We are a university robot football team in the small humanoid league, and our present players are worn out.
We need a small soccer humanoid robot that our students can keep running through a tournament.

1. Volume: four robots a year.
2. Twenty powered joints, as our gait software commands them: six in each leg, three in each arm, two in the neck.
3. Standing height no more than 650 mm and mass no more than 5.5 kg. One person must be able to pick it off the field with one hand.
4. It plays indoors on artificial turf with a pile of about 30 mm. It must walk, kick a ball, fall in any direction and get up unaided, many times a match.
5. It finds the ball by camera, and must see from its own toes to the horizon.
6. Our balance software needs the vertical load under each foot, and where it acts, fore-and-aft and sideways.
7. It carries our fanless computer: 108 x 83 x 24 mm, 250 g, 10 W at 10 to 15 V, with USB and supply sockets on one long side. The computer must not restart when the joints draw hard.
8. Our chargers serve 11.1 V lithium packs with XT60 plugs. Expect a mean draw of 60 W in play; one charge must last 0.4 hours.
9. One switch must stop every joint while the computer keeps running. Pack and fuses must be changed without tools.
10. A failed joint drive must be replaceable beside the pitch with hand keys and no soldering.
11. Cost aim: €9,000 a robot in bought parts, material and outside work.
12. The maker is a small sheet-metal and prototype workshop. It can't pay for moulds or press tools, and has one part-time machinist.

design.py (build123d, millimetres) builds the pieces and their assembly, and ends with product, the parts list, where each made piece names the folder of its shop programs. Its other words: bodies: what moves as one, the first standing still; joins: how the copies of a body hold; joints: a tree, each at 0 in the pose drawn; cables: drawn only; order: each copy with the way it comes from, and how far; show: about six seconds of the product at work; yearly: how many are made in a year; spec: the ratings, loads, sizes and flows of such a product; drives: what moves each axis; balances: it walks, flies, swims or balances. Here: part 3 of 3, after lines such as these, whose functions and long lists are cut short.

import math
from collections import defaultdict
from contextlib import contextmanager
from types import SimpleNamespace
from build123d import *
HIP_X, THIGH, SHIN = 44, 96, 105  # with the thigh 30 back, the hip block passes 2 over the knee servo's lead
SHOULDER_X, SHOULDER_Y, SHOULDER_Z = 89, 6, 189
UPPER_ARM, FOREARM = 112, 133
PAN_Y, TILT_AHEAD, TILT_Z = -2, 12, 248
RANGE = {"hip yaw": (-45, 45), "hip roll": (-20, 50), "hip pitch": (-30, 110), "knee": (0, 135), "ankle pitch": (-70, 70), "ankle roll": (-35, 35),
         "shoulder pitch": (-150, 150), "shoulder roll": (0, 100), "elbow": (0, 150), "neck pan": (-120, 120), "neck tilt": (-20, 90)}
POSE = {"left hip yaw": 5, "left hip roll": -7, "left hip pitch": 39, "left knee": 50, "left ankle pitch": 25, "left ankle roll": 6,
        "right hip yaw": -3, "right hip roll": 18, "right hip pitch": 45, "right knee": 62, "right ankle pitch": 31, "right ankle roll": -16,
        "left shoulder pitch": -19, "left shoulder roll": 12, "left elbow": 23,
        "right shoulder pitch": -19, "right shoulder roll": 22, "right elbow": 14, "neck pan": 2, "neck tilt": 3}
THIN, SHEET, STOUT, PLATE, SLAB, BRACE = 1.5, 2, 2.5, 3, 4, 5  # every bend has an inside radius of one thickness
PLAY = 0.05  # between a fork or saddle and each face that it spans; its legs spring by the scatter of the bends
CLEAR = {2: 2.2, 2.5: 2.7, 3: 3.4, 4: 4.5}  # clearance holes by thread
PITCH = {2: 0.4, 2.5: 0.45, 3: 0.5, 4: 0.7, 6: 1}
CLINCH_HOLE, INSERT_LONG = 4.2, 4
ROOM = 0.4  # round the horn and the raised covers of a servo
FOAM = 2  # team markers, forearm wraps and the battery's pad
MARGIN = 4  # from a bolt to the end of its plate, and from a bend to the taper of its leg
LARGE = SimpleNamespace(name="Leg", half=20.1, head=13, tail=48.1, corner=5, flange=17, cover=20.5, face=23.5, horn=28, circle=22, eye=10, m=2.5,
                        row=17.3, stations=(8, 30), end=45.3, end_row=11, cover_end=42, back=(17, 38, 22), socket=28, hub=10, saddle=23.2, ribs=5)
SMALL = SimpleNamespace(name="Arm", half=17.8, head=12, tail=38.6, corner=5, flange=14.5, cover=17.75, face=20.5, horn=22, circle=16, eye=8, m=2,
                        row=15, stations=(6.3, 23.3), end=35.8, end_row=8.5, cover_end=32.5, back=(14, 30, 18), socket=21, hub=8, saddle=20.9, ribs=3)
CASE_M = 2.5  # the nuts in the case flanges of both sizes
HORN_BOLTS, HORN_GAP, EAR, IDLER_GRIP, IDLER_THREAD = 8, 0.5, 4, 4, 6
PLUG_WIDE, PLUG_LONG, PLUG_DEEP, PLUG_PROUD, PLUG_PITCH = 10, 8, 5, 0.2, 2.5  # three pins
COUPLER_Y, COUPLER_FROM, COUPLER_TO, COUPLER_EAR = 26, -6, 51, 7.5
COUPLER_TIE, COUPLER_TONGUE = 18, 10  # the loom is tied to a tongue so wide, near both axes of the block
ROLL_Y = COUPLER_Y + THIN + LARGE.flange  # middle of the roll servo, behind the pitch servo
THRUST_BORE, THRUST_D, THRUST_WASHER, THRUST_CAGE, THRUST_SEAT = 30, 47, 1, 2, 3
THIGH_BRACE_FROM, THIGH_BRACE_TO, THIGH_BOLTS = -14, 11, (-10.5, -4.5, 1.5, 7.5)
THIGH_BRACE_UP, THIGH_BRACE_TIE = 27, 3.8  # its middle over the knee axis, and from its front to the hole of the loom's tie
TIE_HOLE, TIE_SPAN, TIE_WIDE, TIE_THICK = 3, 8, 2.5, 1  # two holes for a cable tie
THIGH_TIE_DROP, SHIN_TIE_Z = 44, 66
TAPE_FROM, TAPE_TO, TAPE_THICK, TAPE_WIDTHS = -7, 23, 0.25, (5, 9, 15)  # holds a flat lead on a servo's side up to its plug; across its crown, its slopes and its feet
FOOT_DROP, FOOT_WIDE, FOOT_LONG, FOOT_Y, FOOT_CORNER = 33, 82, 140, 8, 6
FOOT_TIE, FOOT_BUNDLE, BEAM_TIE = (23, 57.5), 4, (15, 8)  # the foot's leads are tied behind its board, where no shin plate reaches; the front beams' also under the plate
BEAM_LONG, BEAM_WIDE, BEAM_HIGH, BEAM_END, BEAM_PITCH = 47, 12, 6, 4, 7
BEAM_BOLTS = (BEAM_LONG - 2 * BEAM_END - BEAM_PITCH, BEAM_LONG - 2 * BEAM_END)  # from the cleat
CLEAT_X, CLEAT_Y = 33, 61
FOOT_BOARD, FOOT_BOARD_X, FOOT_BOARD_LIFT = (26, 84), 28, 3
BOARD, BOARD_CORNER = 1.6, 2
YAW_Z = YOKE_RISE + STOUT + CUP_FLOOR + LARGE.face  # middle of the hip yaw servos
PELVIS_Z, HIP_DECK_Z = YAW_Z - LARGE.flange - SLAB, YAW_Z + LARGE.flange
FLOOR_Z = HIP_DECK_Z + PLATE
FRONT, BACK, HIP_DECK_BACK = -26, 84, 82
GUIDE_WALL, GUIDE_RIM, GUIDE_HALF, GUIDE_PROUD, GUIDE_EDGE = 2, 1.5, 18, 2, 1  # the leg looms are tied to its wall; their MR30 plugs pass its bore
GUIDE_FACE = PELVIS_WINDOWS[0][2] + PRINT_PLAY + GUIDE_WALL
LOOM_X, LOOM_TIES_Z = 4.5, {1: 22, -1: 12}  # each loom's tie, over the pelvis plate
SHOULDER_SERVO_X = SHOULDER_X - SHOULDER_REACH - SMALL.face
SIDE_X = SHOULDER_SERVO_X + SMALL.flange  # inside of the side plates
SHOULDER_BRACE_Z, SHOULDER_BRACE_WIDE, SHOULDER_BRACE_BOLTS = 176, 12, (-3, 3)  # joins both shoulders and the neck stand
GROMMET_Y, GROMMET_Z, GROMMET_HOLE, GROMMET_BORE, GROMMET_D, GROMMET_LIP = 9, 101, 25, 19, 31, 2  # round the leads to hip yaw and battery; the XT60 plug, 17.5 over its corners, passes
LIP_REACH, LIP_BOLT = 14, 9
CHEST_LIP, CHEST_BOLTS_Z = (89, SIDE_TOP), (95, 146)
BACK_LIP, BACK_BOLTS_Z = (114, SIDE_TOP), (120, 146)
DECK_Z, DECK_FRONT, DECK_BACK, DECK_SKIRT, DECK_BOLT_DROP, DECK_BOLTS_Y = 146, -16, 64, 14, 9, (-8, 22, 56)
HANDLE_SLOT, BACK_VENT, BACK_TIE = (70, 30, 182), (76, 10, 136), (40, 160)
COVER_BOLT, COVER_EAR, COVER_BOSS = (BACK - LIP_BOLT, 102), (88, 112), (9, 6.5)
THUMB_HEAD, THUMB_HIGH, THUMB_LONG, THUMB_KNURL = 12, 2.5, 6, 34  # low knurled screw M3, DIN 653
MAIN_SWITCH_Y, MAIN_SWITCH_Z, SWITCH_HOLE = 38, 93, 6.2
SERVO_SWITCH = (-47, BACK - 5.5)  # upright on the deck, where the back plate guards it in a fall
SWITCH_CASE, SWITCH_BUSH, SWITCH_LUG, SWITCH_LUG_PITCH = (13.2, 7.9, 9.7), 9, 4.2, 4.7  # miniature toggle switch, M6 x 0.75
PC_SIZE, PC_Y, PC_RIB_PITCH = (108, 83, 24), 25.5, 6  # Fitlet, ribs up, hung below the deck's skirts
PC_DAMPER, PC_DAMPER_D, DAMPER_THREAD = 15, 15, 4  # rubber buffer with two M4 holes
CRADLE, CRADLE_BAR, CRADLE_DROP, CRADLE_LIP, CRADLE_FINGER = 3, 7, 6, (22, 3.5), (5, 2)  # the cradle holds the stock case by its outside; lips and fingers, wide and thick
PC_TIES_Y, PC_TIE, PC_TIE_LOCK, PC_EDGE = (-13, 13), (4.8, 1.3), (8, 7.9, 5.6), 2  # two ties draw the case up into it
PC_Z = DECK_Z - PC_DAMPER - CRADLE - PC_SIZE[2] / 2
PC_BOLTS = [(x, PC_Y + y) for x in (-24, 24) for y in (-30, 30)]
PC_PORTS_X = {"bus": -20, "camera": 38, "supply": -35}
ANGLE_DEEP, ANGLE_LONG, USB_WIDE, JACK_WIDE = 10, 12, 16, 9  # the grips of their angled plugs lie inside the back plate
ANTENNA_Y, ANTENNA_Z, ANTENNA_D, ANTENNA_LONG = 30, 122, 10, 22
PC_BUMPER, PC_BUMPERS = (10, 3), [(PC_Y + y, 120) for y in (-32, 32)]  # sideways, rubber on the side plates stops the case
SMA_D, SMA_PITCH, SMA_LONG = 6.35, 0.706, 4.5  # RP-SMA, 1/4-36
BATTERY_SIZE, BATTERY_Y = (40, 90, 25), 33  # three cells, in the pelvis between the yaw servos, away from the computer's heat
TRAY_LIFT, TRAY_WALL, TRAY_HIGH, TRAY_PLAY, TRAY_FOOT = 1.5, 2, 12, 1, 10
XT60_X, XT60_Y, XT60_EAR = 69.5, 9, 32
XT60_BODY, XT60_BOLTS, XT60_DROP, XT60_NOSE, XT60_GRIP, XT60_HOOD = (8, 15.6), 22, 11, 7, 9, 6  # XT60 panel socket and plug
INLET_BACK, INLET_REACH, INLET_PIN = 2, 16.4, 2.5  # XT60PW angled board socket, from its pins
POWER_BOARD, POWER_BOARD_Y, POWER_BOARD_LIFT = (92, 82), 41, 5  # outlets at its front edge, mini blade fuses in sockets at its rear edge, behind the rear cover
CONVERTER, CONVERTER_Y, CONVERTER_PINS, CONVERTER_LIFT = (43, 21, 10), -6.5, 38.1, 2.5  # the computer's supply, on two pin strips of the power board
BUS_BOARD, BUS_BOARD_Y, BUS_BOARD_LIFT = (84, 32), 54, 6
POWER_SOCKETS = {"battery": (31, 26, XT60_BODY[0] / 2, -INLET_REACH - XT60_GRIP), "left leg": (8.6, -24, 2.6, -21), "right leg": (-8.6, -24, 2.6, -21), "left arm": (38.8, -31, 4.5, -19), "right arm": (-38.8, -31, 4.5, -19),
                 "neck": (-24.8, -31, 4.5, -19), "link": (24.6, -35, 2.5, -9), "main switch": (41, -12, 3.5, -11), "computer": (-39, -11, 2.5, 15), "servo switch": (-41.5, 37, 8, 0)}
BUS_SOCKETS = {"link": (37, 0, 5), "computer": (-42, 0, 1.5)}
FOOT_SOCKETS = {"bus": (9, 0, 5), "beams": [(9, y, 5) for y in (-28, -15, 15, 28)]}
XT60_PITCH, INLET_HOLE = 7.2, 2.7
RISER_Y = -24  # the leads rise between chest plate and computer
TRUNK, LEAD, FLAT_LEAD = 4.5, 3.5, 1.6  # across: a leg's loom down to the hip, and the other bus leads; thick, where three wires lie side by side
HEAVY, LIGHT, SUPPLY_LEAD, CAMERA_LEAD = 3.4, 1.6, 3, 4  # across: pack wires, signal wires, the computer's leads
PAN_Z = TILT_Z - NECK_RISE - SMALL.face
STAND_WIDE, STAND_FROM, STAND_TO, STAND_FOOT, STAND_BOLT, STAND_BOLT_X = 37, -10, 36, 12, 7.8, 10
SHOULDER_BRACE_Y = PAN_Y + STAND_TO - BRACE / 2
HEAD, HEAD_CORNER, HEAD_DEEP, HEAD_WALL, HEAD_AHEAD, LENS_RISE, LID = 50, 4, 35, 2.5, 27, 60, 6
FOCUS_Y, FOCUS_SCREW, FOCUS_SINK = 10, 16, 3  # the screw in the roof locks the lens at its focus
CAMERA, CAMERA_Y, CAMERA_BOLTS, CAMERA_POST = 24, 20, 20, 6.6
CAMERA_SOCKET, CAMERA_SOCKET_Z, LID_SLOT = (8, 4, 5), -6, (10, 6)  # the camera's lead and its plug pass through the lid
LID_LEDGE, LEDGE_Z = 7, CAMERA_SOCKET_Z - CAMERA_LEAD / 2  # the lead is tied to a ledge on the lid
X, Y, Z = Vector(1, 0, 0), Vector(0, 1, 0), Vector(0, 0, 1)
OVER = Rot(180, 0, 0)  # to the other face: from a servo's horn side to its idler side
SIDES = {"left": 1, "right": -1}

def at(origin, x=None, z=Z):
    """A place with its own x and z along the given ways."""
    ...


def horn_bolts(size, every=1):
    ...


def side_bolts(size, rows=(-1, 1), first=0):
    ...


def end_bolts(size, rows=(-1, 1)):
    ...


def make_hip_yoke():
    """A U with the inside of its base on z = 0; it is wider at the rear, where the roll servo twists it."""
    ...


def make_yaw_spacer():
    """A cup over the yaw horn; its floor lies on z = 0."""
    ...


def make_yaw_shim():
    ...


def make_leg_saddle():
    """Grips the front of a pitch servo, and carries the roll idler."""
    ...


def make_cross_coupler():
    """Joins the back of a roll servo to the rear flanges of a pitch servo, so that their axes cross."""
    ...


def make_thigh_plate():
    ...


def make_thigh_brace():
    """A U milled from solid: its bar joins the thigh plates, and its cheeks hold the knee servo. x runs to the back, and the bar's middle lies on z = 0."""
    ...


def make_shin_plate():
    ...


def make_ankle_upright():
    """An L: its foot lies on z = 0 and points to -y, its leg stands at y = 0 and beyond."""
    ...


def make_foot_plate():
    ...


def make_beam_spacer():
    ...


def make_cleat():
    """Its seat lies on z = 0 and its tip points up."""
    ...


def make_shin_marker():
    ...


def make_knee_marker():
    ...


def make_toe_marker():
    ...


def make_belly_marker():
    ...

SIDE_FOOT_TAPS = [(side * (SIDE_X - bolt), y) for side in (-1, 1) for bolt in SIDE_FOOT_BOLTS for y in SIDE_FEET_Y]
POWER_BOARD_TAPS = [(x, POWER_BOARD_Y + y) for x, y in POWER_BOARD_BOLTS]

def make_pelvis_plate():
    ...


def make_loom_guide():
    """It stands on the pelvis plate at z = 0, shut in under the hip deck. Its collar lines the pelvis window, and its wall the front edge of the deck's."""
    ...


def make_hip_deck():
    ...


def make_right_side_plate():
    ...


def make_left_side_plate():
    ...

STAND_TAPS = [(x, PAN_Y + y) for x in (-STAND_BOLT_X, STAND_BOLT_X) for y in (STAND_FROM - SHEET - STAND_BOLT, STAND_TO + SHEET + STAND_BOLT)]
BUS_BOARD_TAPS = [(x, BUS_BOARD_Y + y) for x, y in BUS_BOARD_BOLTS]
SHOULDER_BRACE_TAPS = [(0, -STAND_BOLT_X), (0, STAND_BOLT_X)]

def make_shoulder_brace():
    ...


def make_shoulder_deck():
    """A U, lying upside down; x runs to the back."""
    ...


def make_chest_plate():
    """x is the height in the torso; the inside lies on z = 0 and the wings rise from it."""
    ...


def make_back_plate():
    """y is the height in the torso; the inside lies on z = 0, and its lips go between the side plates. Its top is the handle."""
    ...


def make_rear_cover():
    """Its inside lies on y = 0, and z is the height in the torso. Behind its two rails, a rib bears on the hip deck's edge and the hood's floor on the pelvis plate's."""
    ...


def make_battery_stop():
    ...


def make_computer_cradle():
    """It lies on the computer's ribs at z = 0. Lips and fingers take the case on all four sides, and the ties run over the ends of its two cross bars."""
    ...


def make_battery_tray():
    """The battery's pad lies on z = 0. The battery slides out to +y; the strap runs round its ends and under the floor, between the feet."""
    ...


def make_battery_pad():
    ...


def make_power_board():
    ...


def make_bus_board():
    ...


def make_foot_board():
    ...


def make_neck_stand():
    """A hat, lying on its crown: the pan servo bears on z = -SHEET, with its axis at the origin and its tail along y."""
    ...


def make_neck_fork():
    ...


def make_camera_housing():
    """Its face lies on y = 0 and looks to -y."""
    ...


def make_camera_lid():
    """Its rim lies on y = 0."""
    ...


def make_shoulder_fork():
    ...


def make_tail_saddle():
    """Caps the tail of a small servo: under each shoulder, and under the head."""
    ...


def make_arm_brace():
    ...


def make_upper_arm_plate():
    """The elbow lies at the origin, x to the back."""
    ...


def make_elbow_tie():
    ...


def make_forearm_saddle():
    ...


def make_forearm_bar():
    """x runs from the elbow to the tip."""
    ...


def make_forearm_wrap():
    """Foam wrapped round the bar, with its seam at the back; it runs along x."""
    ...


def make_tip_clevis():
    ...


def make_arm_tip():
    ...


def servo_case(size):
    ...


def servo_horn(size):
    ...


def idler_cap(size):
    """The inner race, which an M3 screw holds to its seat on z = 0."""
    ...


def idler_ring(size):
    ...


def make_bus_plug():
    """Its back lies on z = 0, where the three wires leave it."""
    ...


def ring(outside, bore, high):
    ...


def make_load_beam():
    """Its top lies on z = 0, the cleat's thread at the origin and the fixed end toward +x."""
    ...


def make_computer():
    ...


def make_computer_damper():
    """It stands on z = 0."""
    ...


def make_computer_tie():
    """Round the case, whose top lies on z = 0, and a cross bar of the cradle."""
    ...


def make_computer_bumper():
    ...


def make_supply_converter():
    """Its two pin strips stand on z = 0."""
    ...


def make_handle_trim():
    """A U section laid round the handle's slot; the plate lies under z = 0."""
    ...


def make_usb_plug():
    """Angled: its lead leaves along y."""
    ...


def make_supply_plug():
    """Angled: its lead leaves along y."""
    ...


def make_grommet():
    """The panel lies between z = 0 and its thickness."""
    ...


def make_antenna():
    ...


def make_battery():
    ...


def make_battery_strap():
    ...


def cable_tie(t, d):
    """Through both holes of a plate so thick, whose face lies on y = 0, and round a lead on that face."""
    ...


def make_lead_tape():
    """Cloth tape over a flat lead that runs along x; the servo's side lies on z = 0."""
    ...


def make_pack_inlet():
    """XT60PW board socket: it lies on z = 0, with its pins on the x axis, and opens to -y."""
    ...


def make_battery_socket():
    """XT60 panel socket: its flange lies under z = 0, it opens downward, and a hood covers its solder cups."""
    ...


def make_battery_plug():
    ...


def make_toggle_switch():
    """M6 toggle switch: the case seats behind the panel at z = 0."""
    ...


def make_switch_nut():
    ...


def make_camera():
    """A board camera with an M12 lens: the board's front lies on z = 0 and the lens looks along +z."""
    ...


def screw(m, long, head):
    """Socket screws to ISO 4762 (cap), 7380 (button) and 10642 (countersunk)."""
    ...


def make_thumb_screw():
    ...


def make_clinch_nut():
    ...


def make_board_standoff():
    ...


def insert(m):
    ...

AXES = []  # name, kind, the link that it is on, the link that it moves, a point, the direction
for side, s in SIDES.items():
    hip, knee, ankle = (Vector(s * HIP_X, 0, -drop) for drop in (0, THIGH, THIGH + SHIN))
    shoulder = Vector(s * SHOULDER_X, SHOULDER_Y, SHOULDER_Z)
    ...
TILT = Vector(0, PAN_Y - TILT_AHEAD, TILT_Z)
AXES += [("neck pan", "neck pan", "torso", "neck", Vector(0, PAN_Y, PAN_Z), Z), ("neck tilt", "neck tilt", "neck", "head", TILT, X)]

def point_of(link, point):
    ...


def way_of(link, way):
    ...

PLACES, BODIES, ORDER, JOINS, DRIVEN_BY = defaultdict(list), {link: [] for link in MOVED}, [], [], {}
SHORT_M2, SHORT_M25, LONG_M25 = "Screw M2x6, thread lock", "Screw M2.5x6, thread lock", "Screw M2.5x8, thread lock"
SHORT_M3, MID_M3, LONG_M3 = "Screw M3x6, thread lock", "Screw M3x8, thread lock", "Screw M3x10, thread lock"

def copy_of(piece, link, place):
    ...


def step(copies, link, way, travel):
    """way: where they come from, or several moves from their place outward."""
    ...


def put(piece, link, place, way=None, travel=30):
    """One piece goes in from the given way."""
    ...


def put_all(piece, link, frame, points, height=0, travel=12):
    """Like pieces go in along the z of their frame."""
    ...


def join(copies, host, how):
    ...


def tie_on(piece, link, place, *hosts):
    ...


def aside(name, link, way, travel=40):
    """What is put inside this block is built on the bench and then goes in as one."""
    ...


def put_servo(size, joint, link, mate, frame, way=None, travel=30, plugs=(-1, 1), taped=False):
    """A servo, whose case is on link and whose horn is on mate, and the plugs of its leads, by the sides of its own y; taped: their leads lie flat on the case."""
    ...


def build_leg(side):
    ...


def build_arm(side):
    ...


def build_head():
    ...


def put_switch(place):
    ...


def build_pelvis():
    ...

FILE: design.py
def build_trunk():
    floor, deck_top = Pos(0, 0, FLOOR_Z), Pos(0, 0, DECK_Z + SHEET)
    for side, s in SIDES.items():
        with aside(f"{side} side", "torso", Z):
            plate = put(f"{side.capitalize()} side plate", "torso", at((s * SIDE_X, 0, 0), Y, X))
            join(put_all("Clinch nut", "torso", at((s * (SIDE_X - LIP_BOLT), FRONT + SHEET, 0), Z, Y), [(z, 0) for z in CHEST_BOLTS_Z]), plate, "press")
            join([put("Grommet", "torso", at((s * SIDE_X, GROMMET_Y, GROMMET_Z), Y, s * X), s * X, 10)], plate, "snap")
            join([put("Computer bumper", "torso", at((s * SIDE_X, y, z), Y, s * X), -s * X, 10) for y, z in PC_BUMPERS], plate, "glue")
            if side == "left":
                put_switch(at((SIDE_X, MAIN_SWITCH_Y, MAIN_SWITCH_Z), Y, X))
    put_all(SHORT_M3, "torso", floor, SIDE_FOOT_TAPS, SHEET)
    put_all("Power board spacer", "torso", floor, POWER_BOARD_TAPS)
    with aside("power board", "torso", [BOARD * Z, 90 * Y]):  # its pins pass over the spacers
        power = put("Power board", "torso", lifted := Pos(0, POWER_BOARD_Y, FLOOR_Z + POWER_BOARD_LIFT))
        join([put("Supply converter", "torso", lifted * Pos(0, CONVERTER_Y, BOARD), Z, 15)], power, "solder")
        x, y, high, _ = POWER_SOCKETS["battery"]
        join([inlet := put("Pack inlet", "torso", lifted * Pos(x, y, BOARD), Z, 15)], power, "solder")
    put_all("Screw M2.5x10, thread lock", "torso", floor, POWER_BOARD_TAPS, POWER_BOARD_LIFT + BOARD)
    # the panel socket's wires, soldered to this plug on the bench, follow it in through the grommet
    join([put("Battery plug", "torso", lifted * at((x, y - INLET_REACH, BOARD + high), Z, Y), [-(XT60_NOSE + 1) * Y, 20 * Z])], inlet, "press")
    with aside("shoulder deck", "torso", Z, 100):
        deck = put("Shoulder deck", "torso", at((0, 0, DECK_Z), Y, -Z))
        for s in (-1, 1):
            join(put_all("Clinch nut", "torso", at((s * (SIDE_X - SHEET), 0, DECK_Z - DECK_BOLT_DROP), Y, -s * X), [(y, 0) for y in DECK_BOLTS_Y]), deck, "press")
        join(put_all("Clinch nut", "torso", Pos(0, 0, DECK_Z) * Rot(0, 180, 0), STAND_TAPS), deck, "press")
        step(standoffs := [copy_of("Board standoff", "torso", Pos(x, y, DECK_Z)) for x, y in BUS_BOARD_TAPS], "torso", -Z, 12)
        join(standoffs, deck, "press")
        put_switch(Pos(*SERVO_SWITCH, DECK_Z))
        with aside("computer", "torso", -Z):
            cradle = put("Computer cradle", "torso", ribs := Pos(0, PC_Y, PC_Z + PC_SIZE[2] / 2))
            put_all("Computer damper", "torso", Pos(0, 0, DECK_Z - PC_DAMPER), PC_BOLTS)
            put_all("Cradle screw, thread lock", "torso", Pos(0, 0, DECK_Z - PC_DAMPER - CRADLE) * Rot(0, 180, 0), PC_BOLTS)
            computer = put("Computer", "torso", Pos(0, PC_Y, PC_Z), -Z)
            for y in PC_TIES_Y:
                tie_on("Computer tie", "torso", ribs * Pos(0, y, 0), computer, cradle)
        put_all("Damper screw, thread lock", "torso", deck_top, PC_BOLTS)
    for s in (-1, 1):
        put_all(SHORT_M3, "torso", at((s * SIDE_X, 0, DECK_Z - DECK_BOLT_DROP), Y, s * X), [(y, 0) for y in DECK_BOLTS_Y], SHEET)
    put("Antenna", "torso", at((PC_SIZE[0] / 2, ANTENNA_Y, ANTENNA_Z), z=X), X, 20)
    for side, s in SIDES.items():
        pitch = at((s * SHOULDER_SERVO_X, SHOULDER_Y, SHOULDER_Z), -Z, s * X)
        put_servo(SMALL, f"{side} shoulder pitch", "torso", f"{side} shoulder", pitch, -s * X, 10)
        put_all(SHORT_M25, "torso", pitch, side_bolts(SMALL) + end_bolts(SMALL), SMALL.flange + SHEET)
    put("Shoulder brace", "torso", bar := at((0, SHOULDER_BRACE_Y, SHOULDER_BRACE_Z), Z, Y), Z)
    for way in (-1, 1):
        put_all(SHORT_M25, "torso", bar * at((0, 0, 0), X, way * Y), [(z, 0) for z in SHOULDER_BRACE_BOLTS], SIDE_X + SHEET)
    with aside("neck stand", "torso", Z, 80):
        put("Neck stand", "torso", at((0, PAN_Y, PAN_Z - SMALL.flange - SHEET), -X, -Z))
        put_servo(SMALL, "neck pan", "torso", "neck", pan := at((0, PAN_Y, PAN_Z), Y), Z)
        put_all(SHORT_M25, "torso", pan * OVER, side_bolts(SMALL), SMALL.flange + SHEET)
    put_all(SHORT_M3, "torso", deck_top, STAND_TAPS, SHEET)
    put_all(SHORT_M25, "torso", bar, SHOULDER_BRACE_TAPS, BRACE / 2 + SHEET)
    put("Bus board", "torso", deck_top * Pos(0, BUS_BOARD_Y, BUS_BOARD_LIFT), Z, 10)
    put_all(SHORT_M25, "torso", deck_top, BUS_BOARD_TAPS, BUS_BOARD_LIFT + BOARD)
    return computer

def close_trunk(computer, tray, socket, guide):
    """Battery and fuses are at hand behind the rear cover, which two thumb screws hold. With the chest plate off, the outlets are unplugged to the front."""
    for s, z in LOOM_TIES_Z.items():
        tie_on("Loom tie", "torso", at((s * LOOM_X, GUIDE_FACE, PELVIS_Z + SLAB + z), s * X, s * Z), guide)
    for port, x in PC_PORTS_X.items():
        piece, across = ("Supply plug", X) if port == "supply" else ("USB plug", -X)
        join([put(piece, "torso", at((x, PC_Y + PC_SIZE[1] / 2, PC_Z), across, Y), Y)], computer, "press")
    with aside("back", "torso", Y):
        back = put("Back plate", "torso", inside := at((0, BACK, 0), X, -Y))
        ORDER.append({"put": [trim := copy_of("Handle trim", "torso", inside * Pos(0, HANDLE_SLOT[2], 0))], "in_place": "threaded"})
        join([trim], back, "snap")
        for s in (-1, 1):
            join(put_all("Clinch nut", "torso", at((s * (SIDE_X - SHEET), BACK - LIP_BOLT, 0), Z, -s * X), [(z, 0) for z in BACK_BOLTS_Z]), back, "press")
    for s in (-1, 1):
        put_all(SHORT_M3, "torso", at((s * SIDE_X, BACK - LIP_BOLT, 0), Z, s * X), [(z, 0) for z in BACK_BOLTS_Z], SHEET)
    tie_on("Camera tie", "torso", at((BACK_TIE[0], BACK, BACK_TIE[1]), -X), back)
    put("Chest plate", "torso", at((0, FRONT, 0), Z, Y), -Y, 50)
    put_all(SHORT_M3, "torso", at((0, FRONT, 0), Z, -Y), [(z, way * (SIDE_X - LIP_BOLT)) for z in CHEST_BOLTS_Z for way in (-1, 1)], SHEET)
    battery = put("Battery", "torso", BATTERY_SEAT * Pos(0, 0, FOAM), Y, 100)
    tie_on("Battery strap", "torso", BATTERY_SEAT, battery, tray)
    join([put("Battery plug", "torso", Pos(XT60_X, XT60_Y, HIP_DECK_Z - XT60_DROP), [-(XT60_NOSE + 1) * Z, 25 * X])], socket, "press")
    ears = [at((s * SIDE_X, *COVER_BOLT), Y, s * X) for s in (-1, 1)]
    with aside("rear cover", "torso", Y):
        cover = put("Rear cover", "torso", Pos(0, BACK + SHEET, 0))
        for ear in ears:
            join(put_all("Insert M3", "torso", ear, [(0, 0)], -PLAY), cover, "press")
        join([put("Battery stop", "torso", at((0, BACK + SHEET, BATTERY_SEAT.position.Z + FOAM + BATTERY_SIZE[2] / 2), X, -Y), -Y, 40)], cover, "glue")
    for ear in ears:
        put_all("Cover thumb screw, locking patch", "torso", ear, [(0, 0)], SHEET)


BATTERY_SEAT = Pos(0, BATTERY_Y, PELVIS_Z + SLAB + TRAY_LIFT + TRAY_WALL)
battery_tray, battery_socket, loom_guide = build_pelvis()
pc = build_trunk()
for side in SIDES:
    build_leg(side)
for side in SIDES:
    build_arm(side)
build_head()
close_trunk(pc, battery_tray, battery_socket, loom_guide)


def copies(piece, shape):
    return [place * shape for place in PLACES[piece]]


if __name__ == "__main__":
    assembly = Compound(children=[
        *copies("Pelvis plate", make_pelvis_plate()),  # Pelvis plate
        *copies("Hip deck", make_hip_deck()),  # Hip deck
        *copies("Left side plate", make_left_side_plate()),  # Left side plate
        *copies("Right side plate", make_right_side_plate()),  # Right side plate
        *copies("Shoulder deck", make_shoulder_deck()),  # Shoulder deck
        *copies("Shoulder brace", make_shoulder_brace()),  # Shoulder brace
        *copies("Chest plate", make_chest_plate()),  # Chest plate
        *copies("Back plate", make_back_plate()),  # Back plate
        *copies("Rear cover", make_rear_cover()),  # Rear cover
        *copies("Battery stop", make_battery_stop()),  # Battery stop
        *copies("Loom guide", make_loom_guide()),  # Loom guide
        *copies("Computer cradle", make_computer_cradle()),  # Computer cradle
        *copies("Battery tray", make_battery_tray()),  # Battery tray
        *copies("Battery pad", make_battery_pad()),  # Battery pad
        *copies("Power board", make_power_board()),  # Power board
        *copies("Bus board", make_bus_board()),  # Bus board
        *copies("Neck stand", make_neck_stand()),  # Neck stand
        *copies("Neck fork", make_neck_fork()),  # Neck fork
        *copies("Camera housing", make_camera_housing()),  # Camera housing
        *copies("Camera lid", make_camera_lid()),  # Camera lid
        *copies("Shoulder fork", make_shoulder_fork()),  # Shoulder fork
        *copies("Tail saddle", make_tail_saddle()),  # Tail saddle
        *copies("Arm brace", make_arm_brace()),  # Arm brace
        *copies("Upper arm plate", make_upper_arm_plate()),  # Upper arm plate
        *copies("Elbow tie", make_elbow_tie()),  # Elbow tie
        *copies("Forearm saddle", make_forearm_saddle()),  # Forearm saddle
        *copies("Forearm bar", make_forearm_bar()),  # Forearm bar
        *copies("Forearm wrap", make_forearm_wrap()),  # Forearm wrap
        *copies("Tip clevis", make_tip_clevis()),  # Tip clevis
        *copies("Arm tip", make_arm_tip()),  # Arm tip
        *copies("Yaw spacer", make_yaw_spacer()),  # Yaw spacer
        *copies("Yaw shim", make_yaw_shim()),  # Yaw shim
        *copies("Hip yoke", make_hip_yoke()),  # Hip yoke
        *copies("Leg saddle", make_leg_saddle()),  # Leg saddle
        *copies("Cross coupler", make_cross_coupler()),  # Cross coupler
        *copies("Thigh plate", make_thigh_plate()),  # Thigh plate
        *copies("Thigh brace", make_thigh_brace()),  # Thigh brace
        *copies("Shin plate", make_shin_plate()),  # Shin plate
        *copies("Ankle upright", make_ankle_upright()),  # Ankle upright
        *copies("Foot plate", make_foot_plate()),  # Foot plate
        *copies("Beam spacer", make_beam_spacer()),  # Beam spacer
        *copies("Cleat", make_cleat()),  # Cleat
        *copies("Foot board", make_foot_board()),  # Foot board
        *copies("Belly marker", make_belly_marker()),  # Belly marker
        *copies("Knee marker", make_knee_marker()),  # Knee marker
        *copies("Shin marker", make_shin_marker()),  # Shin marker
        *copies("Toe marker", make_toe_marker()),  # Toe marker
        *copies("Leg servo case", servo_case(LARGE)),  # Leg servo case
        *copies("Leg servo horn", servo_horn(LARGE)),  # Leg servo horn
        *copies("Leg idler cap", idler_cap(LARGE)),  # Leg idler cap
        *copies("Leg idler ring", idler_ring(LARGE)),  # Leg idler ring
        *copies("Arm servo case", servo_case(SMALL)),  # Arm servo case
        *copies("Arm servo horn", servo_horn(SMALL)),  # Arm servo horn
        *copies("Arm idler cap", idler_cap(SMALL)),  # Arm idler cap
        *copies("Arm idler ring", idler_ring(SMALL)),  # Arm idler ring
        *copies("Bus plug", make_bus_plug()),  # Bus plug
        *copies("Thrust bearing seat", ring(THRUST_D, THRUST_BORE, THRUST_SEAT)),  # Thrust bearing seat
        *copies("Thrust bearing cage", ring(THRUST_D, THRUST_BORE, THRUST_CAGE)),  # Thrust bearing cage
        *copies("Thrust bearing washer", ring(THRUST_D, THRUST_BORE, THRUST_WASHER)),  # Thrust bearing washer
        *copies("Load beam", make_load_beam()),  # Load beam
        *copies("Computer", make_computer()),  # Computer
        *copies("Computer damper", make_computer_damper()),  # Computer damper
        *copies("Computer bumper", make_computer_bumper()),  # Computer bumper
        *copies("Supply converter", make_supply_converter()),  # Supply converter
        *copies("USB plug", make_usb_plug()),  # USB plug
        *copies("Supply plug", make_supply_plug()),  # Supply plug
        *copies("Antenna", make_antenna()),  # Antenna
        *copies("Camera", make_camera()),  # Camera
        *copies("Battery", make_battery()),  # Battery
        *copies("Battery strap", make_battery_strap()),  # Battery strap
        *copies("Cable tie", cable_tie(PLATE, LEAD)),  # Cable tie
        *copies("Thigh tie", cable_tie(SHEET, LEAD)),  # Thigh tie
        *copies("Block tie", cable_tie(THIN, TRUNK)),  # Block tie
        *copies("Camera tie", cable_tie(SHEET, CAMERA_LEAD)),  # Camera tie
        *copies("Loom tie", cable_tie(GUIDE_WALL, TRUNK)),  # Loom tie
        *copies("Foot tie", cable_tie(PLATE, FOOT_BUNDLE)),  # Foot tie
        *copies("Beam tie", cable_tie(PLATE, LIGHT)),  # Beam tie
        *copies("Computer tie", make_computer_tie()),  # Computer tie
        *copies("Lead tape", make_lead_tape()),  # Lead tape
        *copies("Grommet", make_grommet()),  # Grommet
        *copies("Handle trim", make_handle_trim()),  # Handle trim
        *copies("Pack inlet", make_pack_inlet()),  # Pack inlet
        *copies("Battery socket", make_battery_socket()),  # Battery socket
        *copies("Battery plug", make_battery_plug()),  # Battery plug
        *copies("Toggle switch", make_toggle_switch()),  # Toggle switch
        *copies("Switch nut", make_switch_nut()),  # Switch nut
        *copies("Power board spacer", ring(5, CLEAR[2.5], POWER_BOARD_LIFT)),  # Power board spacer
        *copies("Foot board spacer", ring(5, CLEAR[2.5], FOOT_BOARD_LIFT)),  # Foot board spacer
        *copies("Board standoff", make_board_standoff()),  # Board standoff
        *copies("Clinch nut", make_clinch_nut()),  # Clinch nut
        *copies("Insert M2", insert(2)),  # Insert M2
        *copies("Insert M2.5", insert(2.5)),  # Insert M2.5
        *copies("Insert M3", insert(3)),  # Insert M3
        *copies("Cover thumb screw, locking patch", make_thumb_screw()),  # Cover thumb screw, locking patch
        *copies(SHORT_M2, screw(2, 6, "cap")),  # Screw M2x6, thread lock
        *copies(SHORT_M25, screw(2.5, 6, "cap")),  # Screw M2.5x6, thread lock
        *copies(LONG_M25, screw(2.5, 8, "cap")),  # Screw M2.5x8, thread lock
        *copies("Screw M2.5x10, thread lock", screw(2.5, 10, "cap")),  # Screw M2.5x10, thread lock
        *copies(SHORT_M3, screw(3, 6, "button")),  # Screw M3x6, thread lock
        *copies(MID_M3, screw(3, 8, "button")),  # Screw M3x8, thread lock
        *copies(LONG_M3, screw(3, 10, "button")),  # Screw M3x10, thread lock
        *copies("Cleat screw, thread lock", screw(3, 10, "cap")),  # Cleat screw, thread lock
        *copies("Yaw screw, thread lock", screw(2.5, 10, "button")),  # Yaw screw, thread lock
        *copies("Damper screw, thread lock", screw(4, 5, "button")),  # Damper screw, thread lock
        *copies("Cradle screw, thread lock", screw(4, 6, "sunk")),  # Cradle screw, thread lock
        *copies("Tray screw, thread lock", screw(3, 8, "sunk")),  # Tray screw, thread lock
        *copies("Lid screw, thread lock", screw(2, 25, "cap")),  # Lid screw, thread lock
        *copies("Focus screw, thread lock", screw(2, FOCUS_SCREW, "cap")),  # Focus screw, thread lock
        *copies("Flank screw, thread lock", screw(2, INSERT_LONG, "cap")),  # Flank screw, thread lock
    ])

# ================================================================ leads
# Supply rails
#   Pack, 11.1 V, 2.6 Ah, used from 12.6 down to 10.5 V and cut off by its own board at 60 A: XT60 pair (60 A peak) at the flank, 14 AWG wires, and a second XT60 pair on the power board.
#   Servo rail, 11.1 V, 30 A fuse: three P-channel MOSFETs, which the servo switch at the back of the deck opens; this is the stop, and it cuts all twenty drives.
#     The rail rises in 9 ms and draws under 5 A to do so. With all drives stalled the pack sags to 8.6 V and gives 42 A, until the servos shut off for overload.
#   Main rail, 11.1 V, its own 3 A fuse from the pack: through the main switch to the converter (1.1 A), the bus board (0.1 A) and the servo switch.
#   Computer, 12 V, 2 A: from the buck-boost converter, which holds it with 5 V or more from the pack; it leaves by a latching Micro-Fit socket, which no other lead fits.
#   Logic: 3.3 V from a regulator on the bus board and on each foot board; 5 V for the camera from the computer's USB port.
# Drives and sensors: each servo holds its own bridge, overload cut-out and encoder, and takes three wires (ground, servo rail, data).
#   Bus 1 and 2, one to each leg: a 15 A fuse and an MR30 outlet (15 A lasting, 30 A peak). A leg takes 2 A in the mean, 8 A in a kick, and 23 A if all six stall.
#     Its loom is 16 AWG to the hip and 18 AWG below, where three servos are left. Each servo has a 21 AWG tail of its own, spliced in at the outlet (hip yaw),
#     the hip block (roll, pitch), the thigh (knee) or the ankle block (pitch, roll): a servo's plug passes only that servo's current, 3.8 A at stall.
#     The foot board (0.05 A) takes the loom's end, from the ankle block's tie. The loom is tied to the loom guide in the torso and on every link below the yoke.
#     The tails of pitch and knee servos are plugged in before coupler and brace shut them in.
#   Bus 3, three chains of 21 AWG, each behind a 3 A fuse, which is the plugs' rating: shoulder pitch, shoulder roll, elbow on each side, and neck pan, neck tilt; 1.3 A a servo at stall.
#   The four load beams of a foot go to its board. The bus board, with the inertial sensor, drives the buses and reads the pack's voltage over the link lead.
#   Camera and bus board go to the computer by USB. There are no brakes and no fans.
CABLES = []


def lead(d, *stations, finish="black rubber"):
    """A lead through stations (link, point, way); where no way is given, it heads from the station before to the one after."""
    points = [Vector(point_of(link, point)) for link, point, *_ in stations]
    through = []
    for k, (link, _, *way) in enumerate(stations):
        chord = sum(((b - a).normalized() for a, b in zip(points[max(k - 1, 0):k + 1], points[max(k, 1):k + 2])), Vector())
        through.append([link, list(points[k]), way_of(link, way[0]) if way else list(chord.normalized())])
    CABLES.append({"d": d, "finish": finish, "through": through})


def power_socket(name, dx=0):
    x, y, high, reach = POWER_SOCKETS[name]
    return "torso", Vector(x + dx, POWER_BOARD_Y + y + reach, FLOOR_Z + POWER_BOARD_LIFT + BOARD + high), reach / abs(reach) * Y if reach else Z


def bus_socket(name, way):
    x, y, high = BUS_SOCKETS[name]
    return "torso", Vector(x, BUS_BOARD_Y + y, DECK_Z + SHEET + BUS_BOARD_LIFT + BOARD + high), way


def stations_about(link, centre, s=1):
    """Gives stations on a link from a centre, with x outward on either side."""
    return lambda x, y, z, *way: (link, Vector(centre) + Vector(s * x, y, z), *(Vector(s * w.X, w.Y, w.Z) for w in way))


def lay_block_tails(block, flank, tail):
    """From the splice on the coupler's tongue: inside the coupler to the pitch servo's rear socket, and round the roll servo's head and under its tape to the socket on that flank."""
    skin, along = LARGE.half + FLAT_LEAD / 2, tail * LARGE.socket
    y, z = COUPLER_Y - TRUNK / 2, -tail * COUPLER_TIE
    lead(FLAT_LEAD, block(flank * MARGIN, y, z, tail * Z), block(0, skin + ROOM, 0, tail * Z), block(0, skin + PLUG_PROUD, along, tail * Z))
    lead(FLAT_LEAD, block(0, y, z, flank * X), block(flank * 10, 27, -tail * 16), block(flank * 17, 40, -tail * 15), block(flank * skin, ROLL_Y, tail * TAPE_FROM, tail * Z),
         block(flank * skin, ROLL_Y, tail * TAPE_TO, tail * Z), block(flank * (skin + PLUG_PROUD), ROLL_Y, along, tail * Z))


def lay_leg_leads(side, knee_loop, ankle_loop):
    s = SIDES[side]
    along, outside, hugging = LARGE.socket, LARGE.face + PLAY, LARGE.half + PLUG_PROUD + LEAD / 2
    torso, hip, thigh, shin, ankle, foot = (stations_about(link, (s * HIP_X, 0, -drop), s) for link, drop in (
        ("torso", 0), (f"{side} hip", 0), (f"{side} thigh", THIGH), (f"{side} shin", THIGH), (f"{side} ankle", THIGH + SHIN), (f"{side} foot", THIGH + SHIN)))
    hip_tie, ankle_tie = hip(0, COUPLER_Y - TRUNK / 2, COUPLER_TIE, X), ankle(0, COUPLER_Y - TRUNK / 2, -COUPLER_TIE, X)
    thigh_tie = thigh(outside + SHEET + LEAD / 2, -TIE_SPAN / 2, THIGH - THIGH_TIE_DROP, -Z - Y / 4)
    brace_tie = thigh(0, THIGH_BRACE_FROM - LEAD / 2, THIGH_BRACE_UP, -X)
    shin_tie = shin(-outside - PLATE - LEAD / 2, 0, SHIN_TIE_Z - SHIN, -Z)
    board_z = FOOT_BOARD_LIFT + BOARD - FOOT_DROP
    # power board to hip yaw, through the grommet
    lead(LEAD, power_socket(f"{side} leg"), torso(-21, -17, 101, X), torso(-6, -11, 101), torso(14, 3, 102, X), torso(29, 16, 101), torso(26, 29, 80, -Z), torso(hugging, along, YAW_Z, -Z))
    # power board to the hip block: tied down the loom guide, out of its collar, and in a loop past the yoke where it never swings
    guided = [torso(LOOM_X - HIP_X, GUIDE_FACE + TRUNK / 2, z, -Z) for z in (HIP_DECK_Z - 2, PELVIS_Z + SLAB + LOOM_TIES_Z[s], PELVIS_Z - GUIDE_PROUD)]
    lead(TRUNK, power_socket(f"{side} leg"), *guided, torso(-39, -20, 8), hip(-40, 1, -10), hip(-30, 21, 0), hip_tie)
    lay_block_tails(hip, 1, -1)
    # hip block to ankle block: in a loop outside the hip, across the thigh, and in loops inside knee and ankle
    lead(LEAD, hip_tie, hip(24, 19, 10), hip(42, 8, -4), thigh(38, -1, 72), thigh_tie, thigh(24, -18, 31), brace_tie,
         thigh(-27, -17, 30, -X), thigh(2 - knee_loop, -10, 25), thigh(-knee_loop, 8, 2),
         shin(-34, 0, -22), shin_tie, shin(-19 - ankle_loop / 3, 1, -66), ankle(-ankle_loop, 4, 6), ankle(-12 - ankle_loop / 2, 17, -13), ankle(-17, 23, -18), ankle_tie)
    lay_block_tails(ankle, -1, 1)
    # the knee's tail: from a splice at the brace's tie, flat under the brace and its tape to the upper socket
    skin = LARGE.half + FLAT_LEAD / 2
    lead(FLAT_LEAD, thigh(-7, THIGH_BRACE_FROM - LEAD / 2, THIGH_BRACE_UP, X - Z), thigh(-3, -13, 22), thigh(0, TAPE_FROM, skin, Y), thigh(0, TAPE_TO, skin, Y), thigh(0, along - 1, skin + PLUG_PROUD, Y))
    # ankle block to foot board: inward from the splice, in a rolling loop under the roll servo, through the foot's tie, and in a loop outside the board
    x, y, high = FOOT_SOCKETS["bus"]
    tie_x, tie_y = FOOT_TIE
    lead(LEAD, ankle(0, COUPLER_Y - TRUNK / 2, -COUPLER_TIE, -X), ankle(-26, 42, -18, Y), foot(0, 60, -23, X), foot(tie_x, tie_y + LEAD / 2, LEAD / 2 - FOOT_DROP, X + Y / 8),
         foot(41, 52, -25), foot(50, 36, -13), foot(42, 17, -9), foot(FOOT_BOARD_X + x, FOOT_Y + y, board_z + high, -Z))
    # the four beams: under the plate, up through the rear of its middle window, through the same tie, and sleeved together along the board's sockets
    under, close = -FOOT_DROP - PLATE - SHEET - BEAM_HIGH / 2, -FOOT_DROP - PLATE - LIGHT / 2
    for (x, y, high), across, (column, row) in zip(FOOT_SOCKETS["beams"], (1, -1, -1, 1), ((0, 0), (1, 0), (1, 1), (0, 1))):
        root, aside_x, up = FOOT_Y + math.copysign(CLEAT_Y - sum(BEAM_BOLTS) / 2, y), -column * LIGHT, row * LIGHT
        held = [foot(BEAM_TIE[0] + aside_x, BEAM_TIE[1], close, Y), foot(11 + aside_x, 30, close - 1)] if y < 0 else [foot(across * 13, root + 1, under + 1)]
        along_row = [foot(33 + aside_x, FOOT_Y + y + 11, up - 16, -Y)] if y < FOOT_SOCKETS["beams"][-1][1] else []
        lead(LIGHT, foot(across * (CLEAT_X - BEAM_WIDE / 2), root, under, -across * X), *held, foot(8 + aside_x - up, 43, -FOOT_DROP, Y + Z), foot(14 + aside_x, 52.5 - aside_x, up - 28.5),
             foot(tie_x, tie_y - 2.5 - aside_x, LIGHT / 2 + up - FOOT_DROP, X), foot(33 + aside_x / 2, 49, up - 22), *along_row, foot(FOOT_BOARD_X + x, FOOT_Y + y, board_z + high, -Z))


def lay_arm_leads(side):
    s = SIDES[side]
    plug, along = SMALL.half + PLUG_PROUD, SMALL.socket
    shoulder = Vector(s * SHOULDER_X, SHOULDER_Y, SHOULDER_Z)
    torso, upper, fore = stations_about("torso", (0, 0, 0), s), stations_about(f"{side} upper arm", shoulder, s), stations_about(f"{side} forearm", shoulder - UPPER_ARM * Z, s)
    # power board to shoulder pitch, behind the chest plate
    lead(LEAD, power_socket(f"{side} arm"), torso(34, RISER_Y, 106, Z), torso(29, RISER_Y + 2, 146), torso(SHOULDER_SERVO_X, SHOULDER_Y - plug - LEAD / 2, SHOULDER_Z - along, X + Y / 3))
    # shoulder pitch to shoulder roll, under the brace and in an arch; shoulder roll to elbow
    lead(LEAD, torso(SHOULDER_SERVO_X, SHOULDER_Y + plug, SHOULDER_Z - along, Y), torso(45, 34, 167.5, Y), torso(47, 47, 184, Z), torso(58, 29, 218), torso(84, 12, 232),
         upper(24, -2, 28), upper(32, 0, -7, -Z), upper(plug, 0, -along, -X))
    lead(LEAD, upper(-SMALL.half - LEAD / 2, 0, -along, -Y), upper(-19, -17, -19, X / 2 - Y), upper(-6, -26, -26), upper(5, -23, -50), upper(6, -18, -78),
         fore(4, -27, 4), fore(0, -SMALL.half - LEAD / 2, -along, -Z))


def lay_trunk_leads():
    torso, head = stations_about("torso", (0, 0, 0)), stations_about("head", TILT)
    plug, along, ports = SMALL.half + PLUG_PROUD, SMALL.socket, PC_Y + PC_SIZE[1] / 2 + ANGLE_DEEP / 2
    lane, on_deck, lugs = STAND_WIDE / 2 + LEAD, DECK_Z + SHEET + LEAD, SWITCH_CASE[2] + SWITCH_LUG
    for way, finish in ((-1, "red rubber"), (1, "black rubber")):
        y, lug = XT60_Y + way * XT60_PITCH / 2, SWITCH_LUG_PITCH * (way - 1) / 2
        link, cup, _ = power_socket("battery", way * XT60_PITCH / 2)
        # pack to its plug, under the guard; socket to the plug on the power board, through the grommet
        lead(HEAVY, torso(BATTERY_SIZE[0] / 2, 72, 69 + 2 * way, X), torso(52, 70, 63 + 2 * way), torso(70, 52, 53 + 2 * way),
             torso(XT60_X + 1, 22 + 2 * way, 46 + 2 * way, -Y), torso(XT60_X, y, HIP_DECK_Z - XT60_DROP - XT60_GRIP, Z), finish=finish)
        lead(HEAVY, torso(XT60_X, y, FLOOR_Z + XT60_HOOD, Z), torso(SIDE_X + 1 - 2 * way, y + 3, GROMMET_Z - 2), torso(cup.X + 10, 22 + 5 * way, 99.5 + 1.5 * way), (link, cup, Y), finish=finish)
        # the two switches
        lead(LIGHT, power_socket("main switch", -way), torso(47.5, 12, 92 + way, X), torso(54, 19, 93 + way, Y), torso(47, 28 + way, 96 + way),
             torso(SIDE_X - lugs + 1, MAIN_SWITCH_Y + lug, MAIN_SWITCH_Z + 1, Y - Z / 4), finish=finish)
        lead(LIGHT, power_socket("servo switch", way), torso(SERVO_SWITCH[0] + lug, SERVO_SWITCH[1] + 1, 118, Z), torso(SERVO_SWITCH[0] + lug, SERVO_SWITCH[1], DECK_Z - lugs, Z), finish=finish)
    # power board to bus board, and to the computer
    lead(LEAD, power_socket("link"), torso(25, -10, 91, -Y), torso(lane + 1, RISER_Y, 107, Z), torso(lane, RISER_Y, 140, Z), torso(lane, -10, on_deck + 6, Y), torso(lane + 1, 20, on_deck + 6),
         torso(34, 43, 172, Y), bus_socket("link", -Z))
    lead(SUPPLY_LEAD, power_socket("computer"), torso(-36, 61, 95, Y), torso(PC_PORTS_X["supply"], ports, PC_Z - ANGLE_LONG, Z))
    # computer to bus board, through a notch of the deck
    lead(LEAD, torso(PC_PORTS_X["bus"], ports, PC_Z + ANGLE_LONG, Z), torso(PC_PORTS_X["bus"], ports + 1, DECK_Z + SHEET, Z), torso(-26, 68, 168), torso(-41, 57, 180, -X), torso(-53, 54, 168, -Z), bus_socket("computer", X))
    # power board to neck pan, neck pan to neck tilt; camera to computer, tied to the back plate
    lead(LEAD, power_socket("neck"), torso(-lane - 2, RISER_Y, 109, Z), torso(-lane, RISER_Y, 150, Z), torso(-23, -6, 176), torso(-SMALL.half - LEAD / 2, PAN_Y + along, PAN_Z, Y + Z))
    lead(LEAD, torso(plug, PAN_Y + along, PAN_Z, X + Z), torso(34, 36, 214), torso(35, 56, 244), torso(16, 48, 271), head(0, plug, along, -Y))
    lead(CAMERA_LEAD, head(0, CAMERA_Y - HEAD_AHEAD + BOARD + CAMERA_SOCKET[2], LENS_RISE + CAMERA_SOCKET_Z, Y), head(0, HEAD_DEEP + LID + LID_LEDGE - HEAD_AHEAD, LENS_RISE + CAMERA_SOCKET_Z, Y), head(6, 39, 41),
         torso(24, 40, 260), torso(46, 68, 266), torso(61, 82, 234), torso(62, 78, 200), torso(46, 79, 178), torso(BACK_TIE[0], BACK - CAMERA_LEAD / 2, BACK_TIE[1], -Z),
         torso(PC_PORTS_X["camera"], ports, PC_Z + ANGLE_LONG, -Z))


lay_leg_leads("left", 42, 54)
lay_leg_leads("right", 48, 39)
for side in SIDES:
    lay_arm_leads(side)
lay_trunk_leads()


# ================================================================ product
def thread(m, start, end, male=False, pitch=None):
    return {"male": male, "d": m, "pitch": pitch or PITCH[m], "from": list(start), "to": list(end)}


def case_threads(size):
    ears = [thread(CASE_M, (x, y, way * size.flange), (x, y, way * (size.flange - EAR))) for x, y in side_bolts(size) + end_bolts(size) for way in (-1, 1)]
    return ears + [thread(3, (0, 0, -size.flange), (0, 0, IDLER_THREAD - size.flange))]


def horn_threads(size, seat):
    return [thread(size.m, (x, y, size.face - seat), (x, y, size.flange + HORN_GAP - seat)) for x, y in horn_bolts(size)]


def made(names, material, finish):
    return {name: {"folder": name.lower().replace(" ", "_"), "material": material, "finish": finish} for name in names}


def bought(name, material, finish, grams, **more):
    return {"bought": name, "material": material, "finish": finish, "grams": grams, **more}


def servo_pieces(size, servo, idler, grams):
    case, horn, cap, rim = grams
    return {f"{size.name} servo case": bought(servo, "PA6-GF30", "black plastic", case, threads=case_threads(size)),
            f"{size.name} servo horn": bought(servo, "aluminium 6061-T6", "aluminium", horn, threads=horn_threads(size, 0)),
            f"{size.name} idler cap": bought(idler, "stainless steel 304", "steel", cap),
            f"{size.name} idler ring": bought(idler, "aluminium 6061-T6", "aluminium", rim, threads=horn_threads(size, size.flange))}


BLACK, CYAN = "black anodised", "#4fc3d9 plastic"
THRUST = "needle thrust bearing AXK 3047 with washers AS 3047 and LS 3047, 30 x 47 x 6"
# Lasting torque (the maker's fifth of stall at 12 V), then stall torque and free speed at the pack's 11.1 V; N m and rpm
STALL = {"Leg": (1.2, 5.5, 58), "Arm": (0.5, 2.3, 50)}


def move(seconds, **angles):
    return {"move": {(name := key.replace("_", " ")): angle - POSE[name] for key, angle in angles.items()}, "seconds": seconds}


def as_drawn(seconds):
    return {"move": dict.fromkeys(POSE, 0), "seconds": seconds}


SHOW = [move(0.5, neck_pan=65, neck_tilt=15), move(1, neck_pan=-65), move(0.4, neck_pan=-10, neck_tilt=55),
        move(0.7, right_hip_pitch=30, right_knee=105, right_ankle_pitch=45, right_hip_roll=12, right_ankle_roll=-10, left_shoulder_pitch=-35, left_shoulder_roll=30, right_shoulder_pitch=30, right_shoulder_roll=30, right_elbow=70),
        move(0.25, right_hip_pitch=70, right_knee=90, right_ankle_pitch=30),
        move(0.45, right_hip_pitch=90, right_knee=20, right_ankle_pitch=-15, left_shoulder_pitch=25, left_elbow=75, right_shoulder_pitch=-30, right_elbow=20, neck_tilt=10),
        move(0.5, right_hip_pitch=65, right_knee=85, right_ankle_pitch=34, right_hip_yaw=20),
        move(0.4, right_hip_pitch=41, right_knee=53, right_ankle_pitch=26, right_hip_roll=10, right_ankle_roll=-9, right_hip_yaw=0, left_shoulder_pitch=0, right_shoulder_pitch=0),
        move(0.5, left_hip_pitch=65, left_knee=95, left_ankle_pitch=44, left_hip_roll=10, left_ankle_roll=-10, left_hip_yaw=25, left_shoulder_pitch=-30, right_shoulder_pitch=30),
        {"move": {name: 0 for name in POSE if name.startswith(("left hip", "left knee", "left ankle"))}, "seconds": 0.5},
        move(1.1, left_shoulder_pitch=120, right_shoulder_pitch=120, left_shoulder_roll=45, right_shoulder_roll=45, left_elbow=50, right_elbow=50, neck_pan=0, neck_tilt=-15),
        as_drawn(1)]

product = {
    "name": "Soccer humanoid robot",
    "yearly": 4,
    "pieces": {
        **made(["Left side plate", "Right side plate", "Shoulder deck", "Chest plate", "Back plate", "Neck stand", "Neck fork", "Shoulder fork", "Tail saddle",
                "Forearm saddle", "Tip clevis", "Hip yoke", "Leg saddle", "Cross coupler", "Ankle upright"], "aluminium 5052-H32", BLACK),
        **made(["Pelvis plate", "Hip deck", "Arm brace", "Upper arm plate", "Elbow tie", "Forearm bar", "Yaw spacer", "Thigh plate", "Thigh brace",
                "Shin plate", "Foot plate", "Beam spacer", "Shoulder brace"], "aluminium 6061-T6", BLACK),
        **made(["Yaw shim"], "stainless steel 304", "steel"),
        **made(["Camera housing", "Camera lid", "Battery tray", "Rear cover", "Loom guide", "Computer cradle"], "PA12", "black plastic"),
        **made(["Cleat", "Arm tip"], "acetal (POM)", "black plastic"),
        **made(["Forearm wrap", "Belly marker", "Knee marker", "Shin marker", "Toe marker"], "foam", CYAN),
        **made(["Battery pad", "Battery stop"], "foam", "black foam"),
        **made(["Power board", "Bus board", "Foot board"], "FR4", "green plastic"),
        **servo_pieces(LARGE, "Dynamixel MX-64T smart servo, 12 V 4.1 A, 6 N m, coreless motor, 200:1 spur gears, 12-bit absolute magnetic encoder", "idler set HN05-I101 with ball bearing", (114, 12, 3, 8)),
        **servo_pieces(SMALL, "Dynamixel MX-28T smart servo, 12 V 1.4 A, 2.5 N m, coreless motor, 193:1 spur gears, 12-bit absolute magnetic encoder", "idler set HN07-I101 with ball bearing", (66, 6, 2, 4)),
        "Bus plug": bought("keyed 3-pin bus plug, 2.5 mm pitch, crimped", "PA6", "#d9c9a0 plastic", 0.6),
        **{f"Thrust bearing {name}": bought(THRUST, "bearing steel 100Cr6", "steel", grams) for name, grams in (("seat", 24), ("cage", 9), ("washer", 8))},

        "Load beam": bought("strain gauge load cell 47 x 12 x 6, 40 kg, safe overload 150%, full bridge", "aluminium 7075-T6", BLACK, 9,
                            threads=[thread(3, (x, 0, 0), (x, 0, -BEAM_HIGH)) for x in (0, *BEAM_BOLTS)]),
        "Computer": bought("fanless mini PC Fitlet, 10 to 15 V, 10 W, with Wi-Fi", "aluminium A380", "black paint", 250,
                           threads=[thread(SMA_D, *[(PC_SIZE[0] / 2 + out, ANTENNA_Y - PC_Y, ANTENNA_Z - PC_Z) for out in (0, SMA_LONG)], True, SMA_PITCH)]),
        "Computer damper": bought("rubber buffer mount 15 x 15 M4, two tapped holes", "rubber NR", "black rubber", 7,
                                  threads=[thread(4, (0, 0, 0), (0, 0, DAMPER_THREAD)), thread(4, (0, 0, PC_DAMPER), (0, 0, PC_DAMPER - DAMPER_THREAD))]),
        "Computer bumper": {"bought": "FOOT 10x3"},
        "Supply converter": bought("buck-boost converter module 43 x 21, 5 to 30 V in, 12 V 2 A out, with a 5-pin inlet strip and a 4-pin outlet strip", "FR4", "green plastic", 10),
        "USB plug": bought("USB plug, USB-A, angled, moulded on a 4 mm cable, 2 A", "PVC", "black plastic", 8),
        "Supply plug": bought("DC plug 5.5 x 2.1, angled, 3 A", "PVC", "black plastic", 5),
        "Antenna": bought("Wi-Fi stub antenna 2.4 and 5 GHz, RP-SMA", "TPE", "grey plastic", 4, threads=[thread(SMA_D, (0, 0, 0), (0, 0, SMA_LONG + 1), pitch=SMA_PITCH)]),
        "Camera": bought("USB board camera 24 x 24 with M12 x 0.5 lens, 5 V 1 W", "FR4", "black plastic", 14),
        "Battery": bought("lithium polymer battery pack, 3 cells, 11.1 V 2.6 Ah, with 60 A protection board and thermistor", "ABS", "dark grey plastic", 185),
        "Battery strap": bought("hook-and-loop strap 20 x 300", "fabric", "black fabric", 4),
        **{name: bought("cable tie 2.5 x 100, nylon", "PA6", "black plastic", 0.2) for name in ("Cable tie", "Thigh tie", "Block tie", "Camera tie", "Loom tie", "Foot tie", "Beam tie")},
        "Computer tie": bought("nylon cable tie for 220 N, 4.8 wide and 370 long, closed round a flat case", "PA6", "black plastic", 2),
        "Lead tape": bought("self-adhesive cloth harness tape, 15 wide, cut 30 long", "fabric", "black fabric", 0.1),
        "Grommet": bought("rubber grommet for a 25 mm hole, 25 x 19, 2 mm panel", "rubber", "black rubber", 3, flexible=True),
        "Handle trim": bought("rubber edge trim, U section for a 2 mm panel, cut 175 long", "rubber", "black rubber", 3, flexible=True),
        "Pack inlet": bought("XT60PW angled board socket, 30 A lasting, 60 A peak", "PA6", "#e8b81c plastic", 4),
        "Battery socket": bought("XT60 panel socket with insulating hood, 30 A lasting, 60 A peak", "PA6", "#e8b81c plastic", 5),
        "Battery plug": bought("XT60 plug, 30 A lasting, 60 A peak", "PA6", "#e8b81c plastic", 4),
        "Toggle switch": bought("toggle switch M6, on-off, SPST, 3 A 250 V", "brass", "chrome", 4, threads=[thread(6, (0, 0, 0.5), (0, 0, SWITCH_BUSH), True, 0.75)]),
        "Switch nut": bought("panel nut M6 x 0.75, 8 across flats", "brass", "chrome", 0.4, threads=[thread(6, (0, 0, 0), (0, 0, 2), pitch=0.75)]),
        "Power board spacer": bought("round spacer M2.5 x 5, bore 2.7, outside 5, nylon", "PA6", "white plastic", 0.1),
        "Foot board spacer": bought("round spacer M2.5 x 3, bore 2.7, outside 5, nylon", "PA6", "white plastic", 0.05),
        "Board standoff": {"bought": "STANDOFF M2.5x8"},
        "Clinch nut": {"bought": "CLINCH M3"},
        "Insert M2": {"bought": "INSERT M2x4"},
        "Insert M2.5": {"bought": "INSERT M2.5x4"},
        "Insert M3": {"bought": "INSERT M3x4"},
        "Cover thumb screw, locking patch": bought("knurled thumb screw M3 x 6, low, head 12 x 2.5, with nylon locking patch", "stainless steel 303", "blackened steel", 2.4,
                                                   threads=[thread(3, (0, 0, 0), (0, 0, -THUMB_LONG), True)]),
        **{name: {"bought": size} for name, size in {
            SHORT_M2: "ISO4762 M2x6", SHORT_M25: "ISO4762 M2.5x6", LONG_M25: "ISO4762 M2.5x8", "Screw M2.5x10, thread lock": "ISO4762 M2.5x10",
            SHORT_M3: "ISO7380 M3x6", MID_M3: "ISO7380 M3x8", LONG_M3: "ISO7380 M3x10", "Cleat screw, thread lock": "ISO4762 M3x10",
            "Yaw screw, thread lock": "ISO7380 M2.5x10", "Damper screw, thread lock": "ISO7380 M4x5",
            "Cradle screw, thread lock": "ISO10642 M4x6", "Tray screw, thread lock": "ISO10642 M3x8", "Lid screw, thread lock": "ISO4762 M2x25",
            "Focus screw, thread lock": "ISO4762 M2x16", "Flank screw, thread lock": "ISO4762 M2x4"}.items()},
    },
    "bodies": BODIES,
    "joins": JOINS,
    "joints": [{"name": name, "type": "hinge", "on": parent, "moves": link, "at": point_of(parent, point), "axis": way_of(parent, way),
                "range": [limit - POSE[name] for limit in RANGE[kind]]} for name, kind, parent, link, point, way in AXES],
    "drives": [{"joint": name, "by": pair, "rated": STALL[pair[0][:3]][0], "peak": STALL[pair[0][:3]][1], "speed": 6 * STALL[pair[0][:3]][2], "brake": False}
               for name, pair in DRIVEN_BY.items()],
    "balances": True,
    "cables": CABLES,
    "order": ORDER,
    "show": SHOW,
    # the mean draw in play and the time on a charge are estimates
    "spec": {"grams": 4750, "volts": 11.1, "watts": 60, "run_hours": 0.4},
}
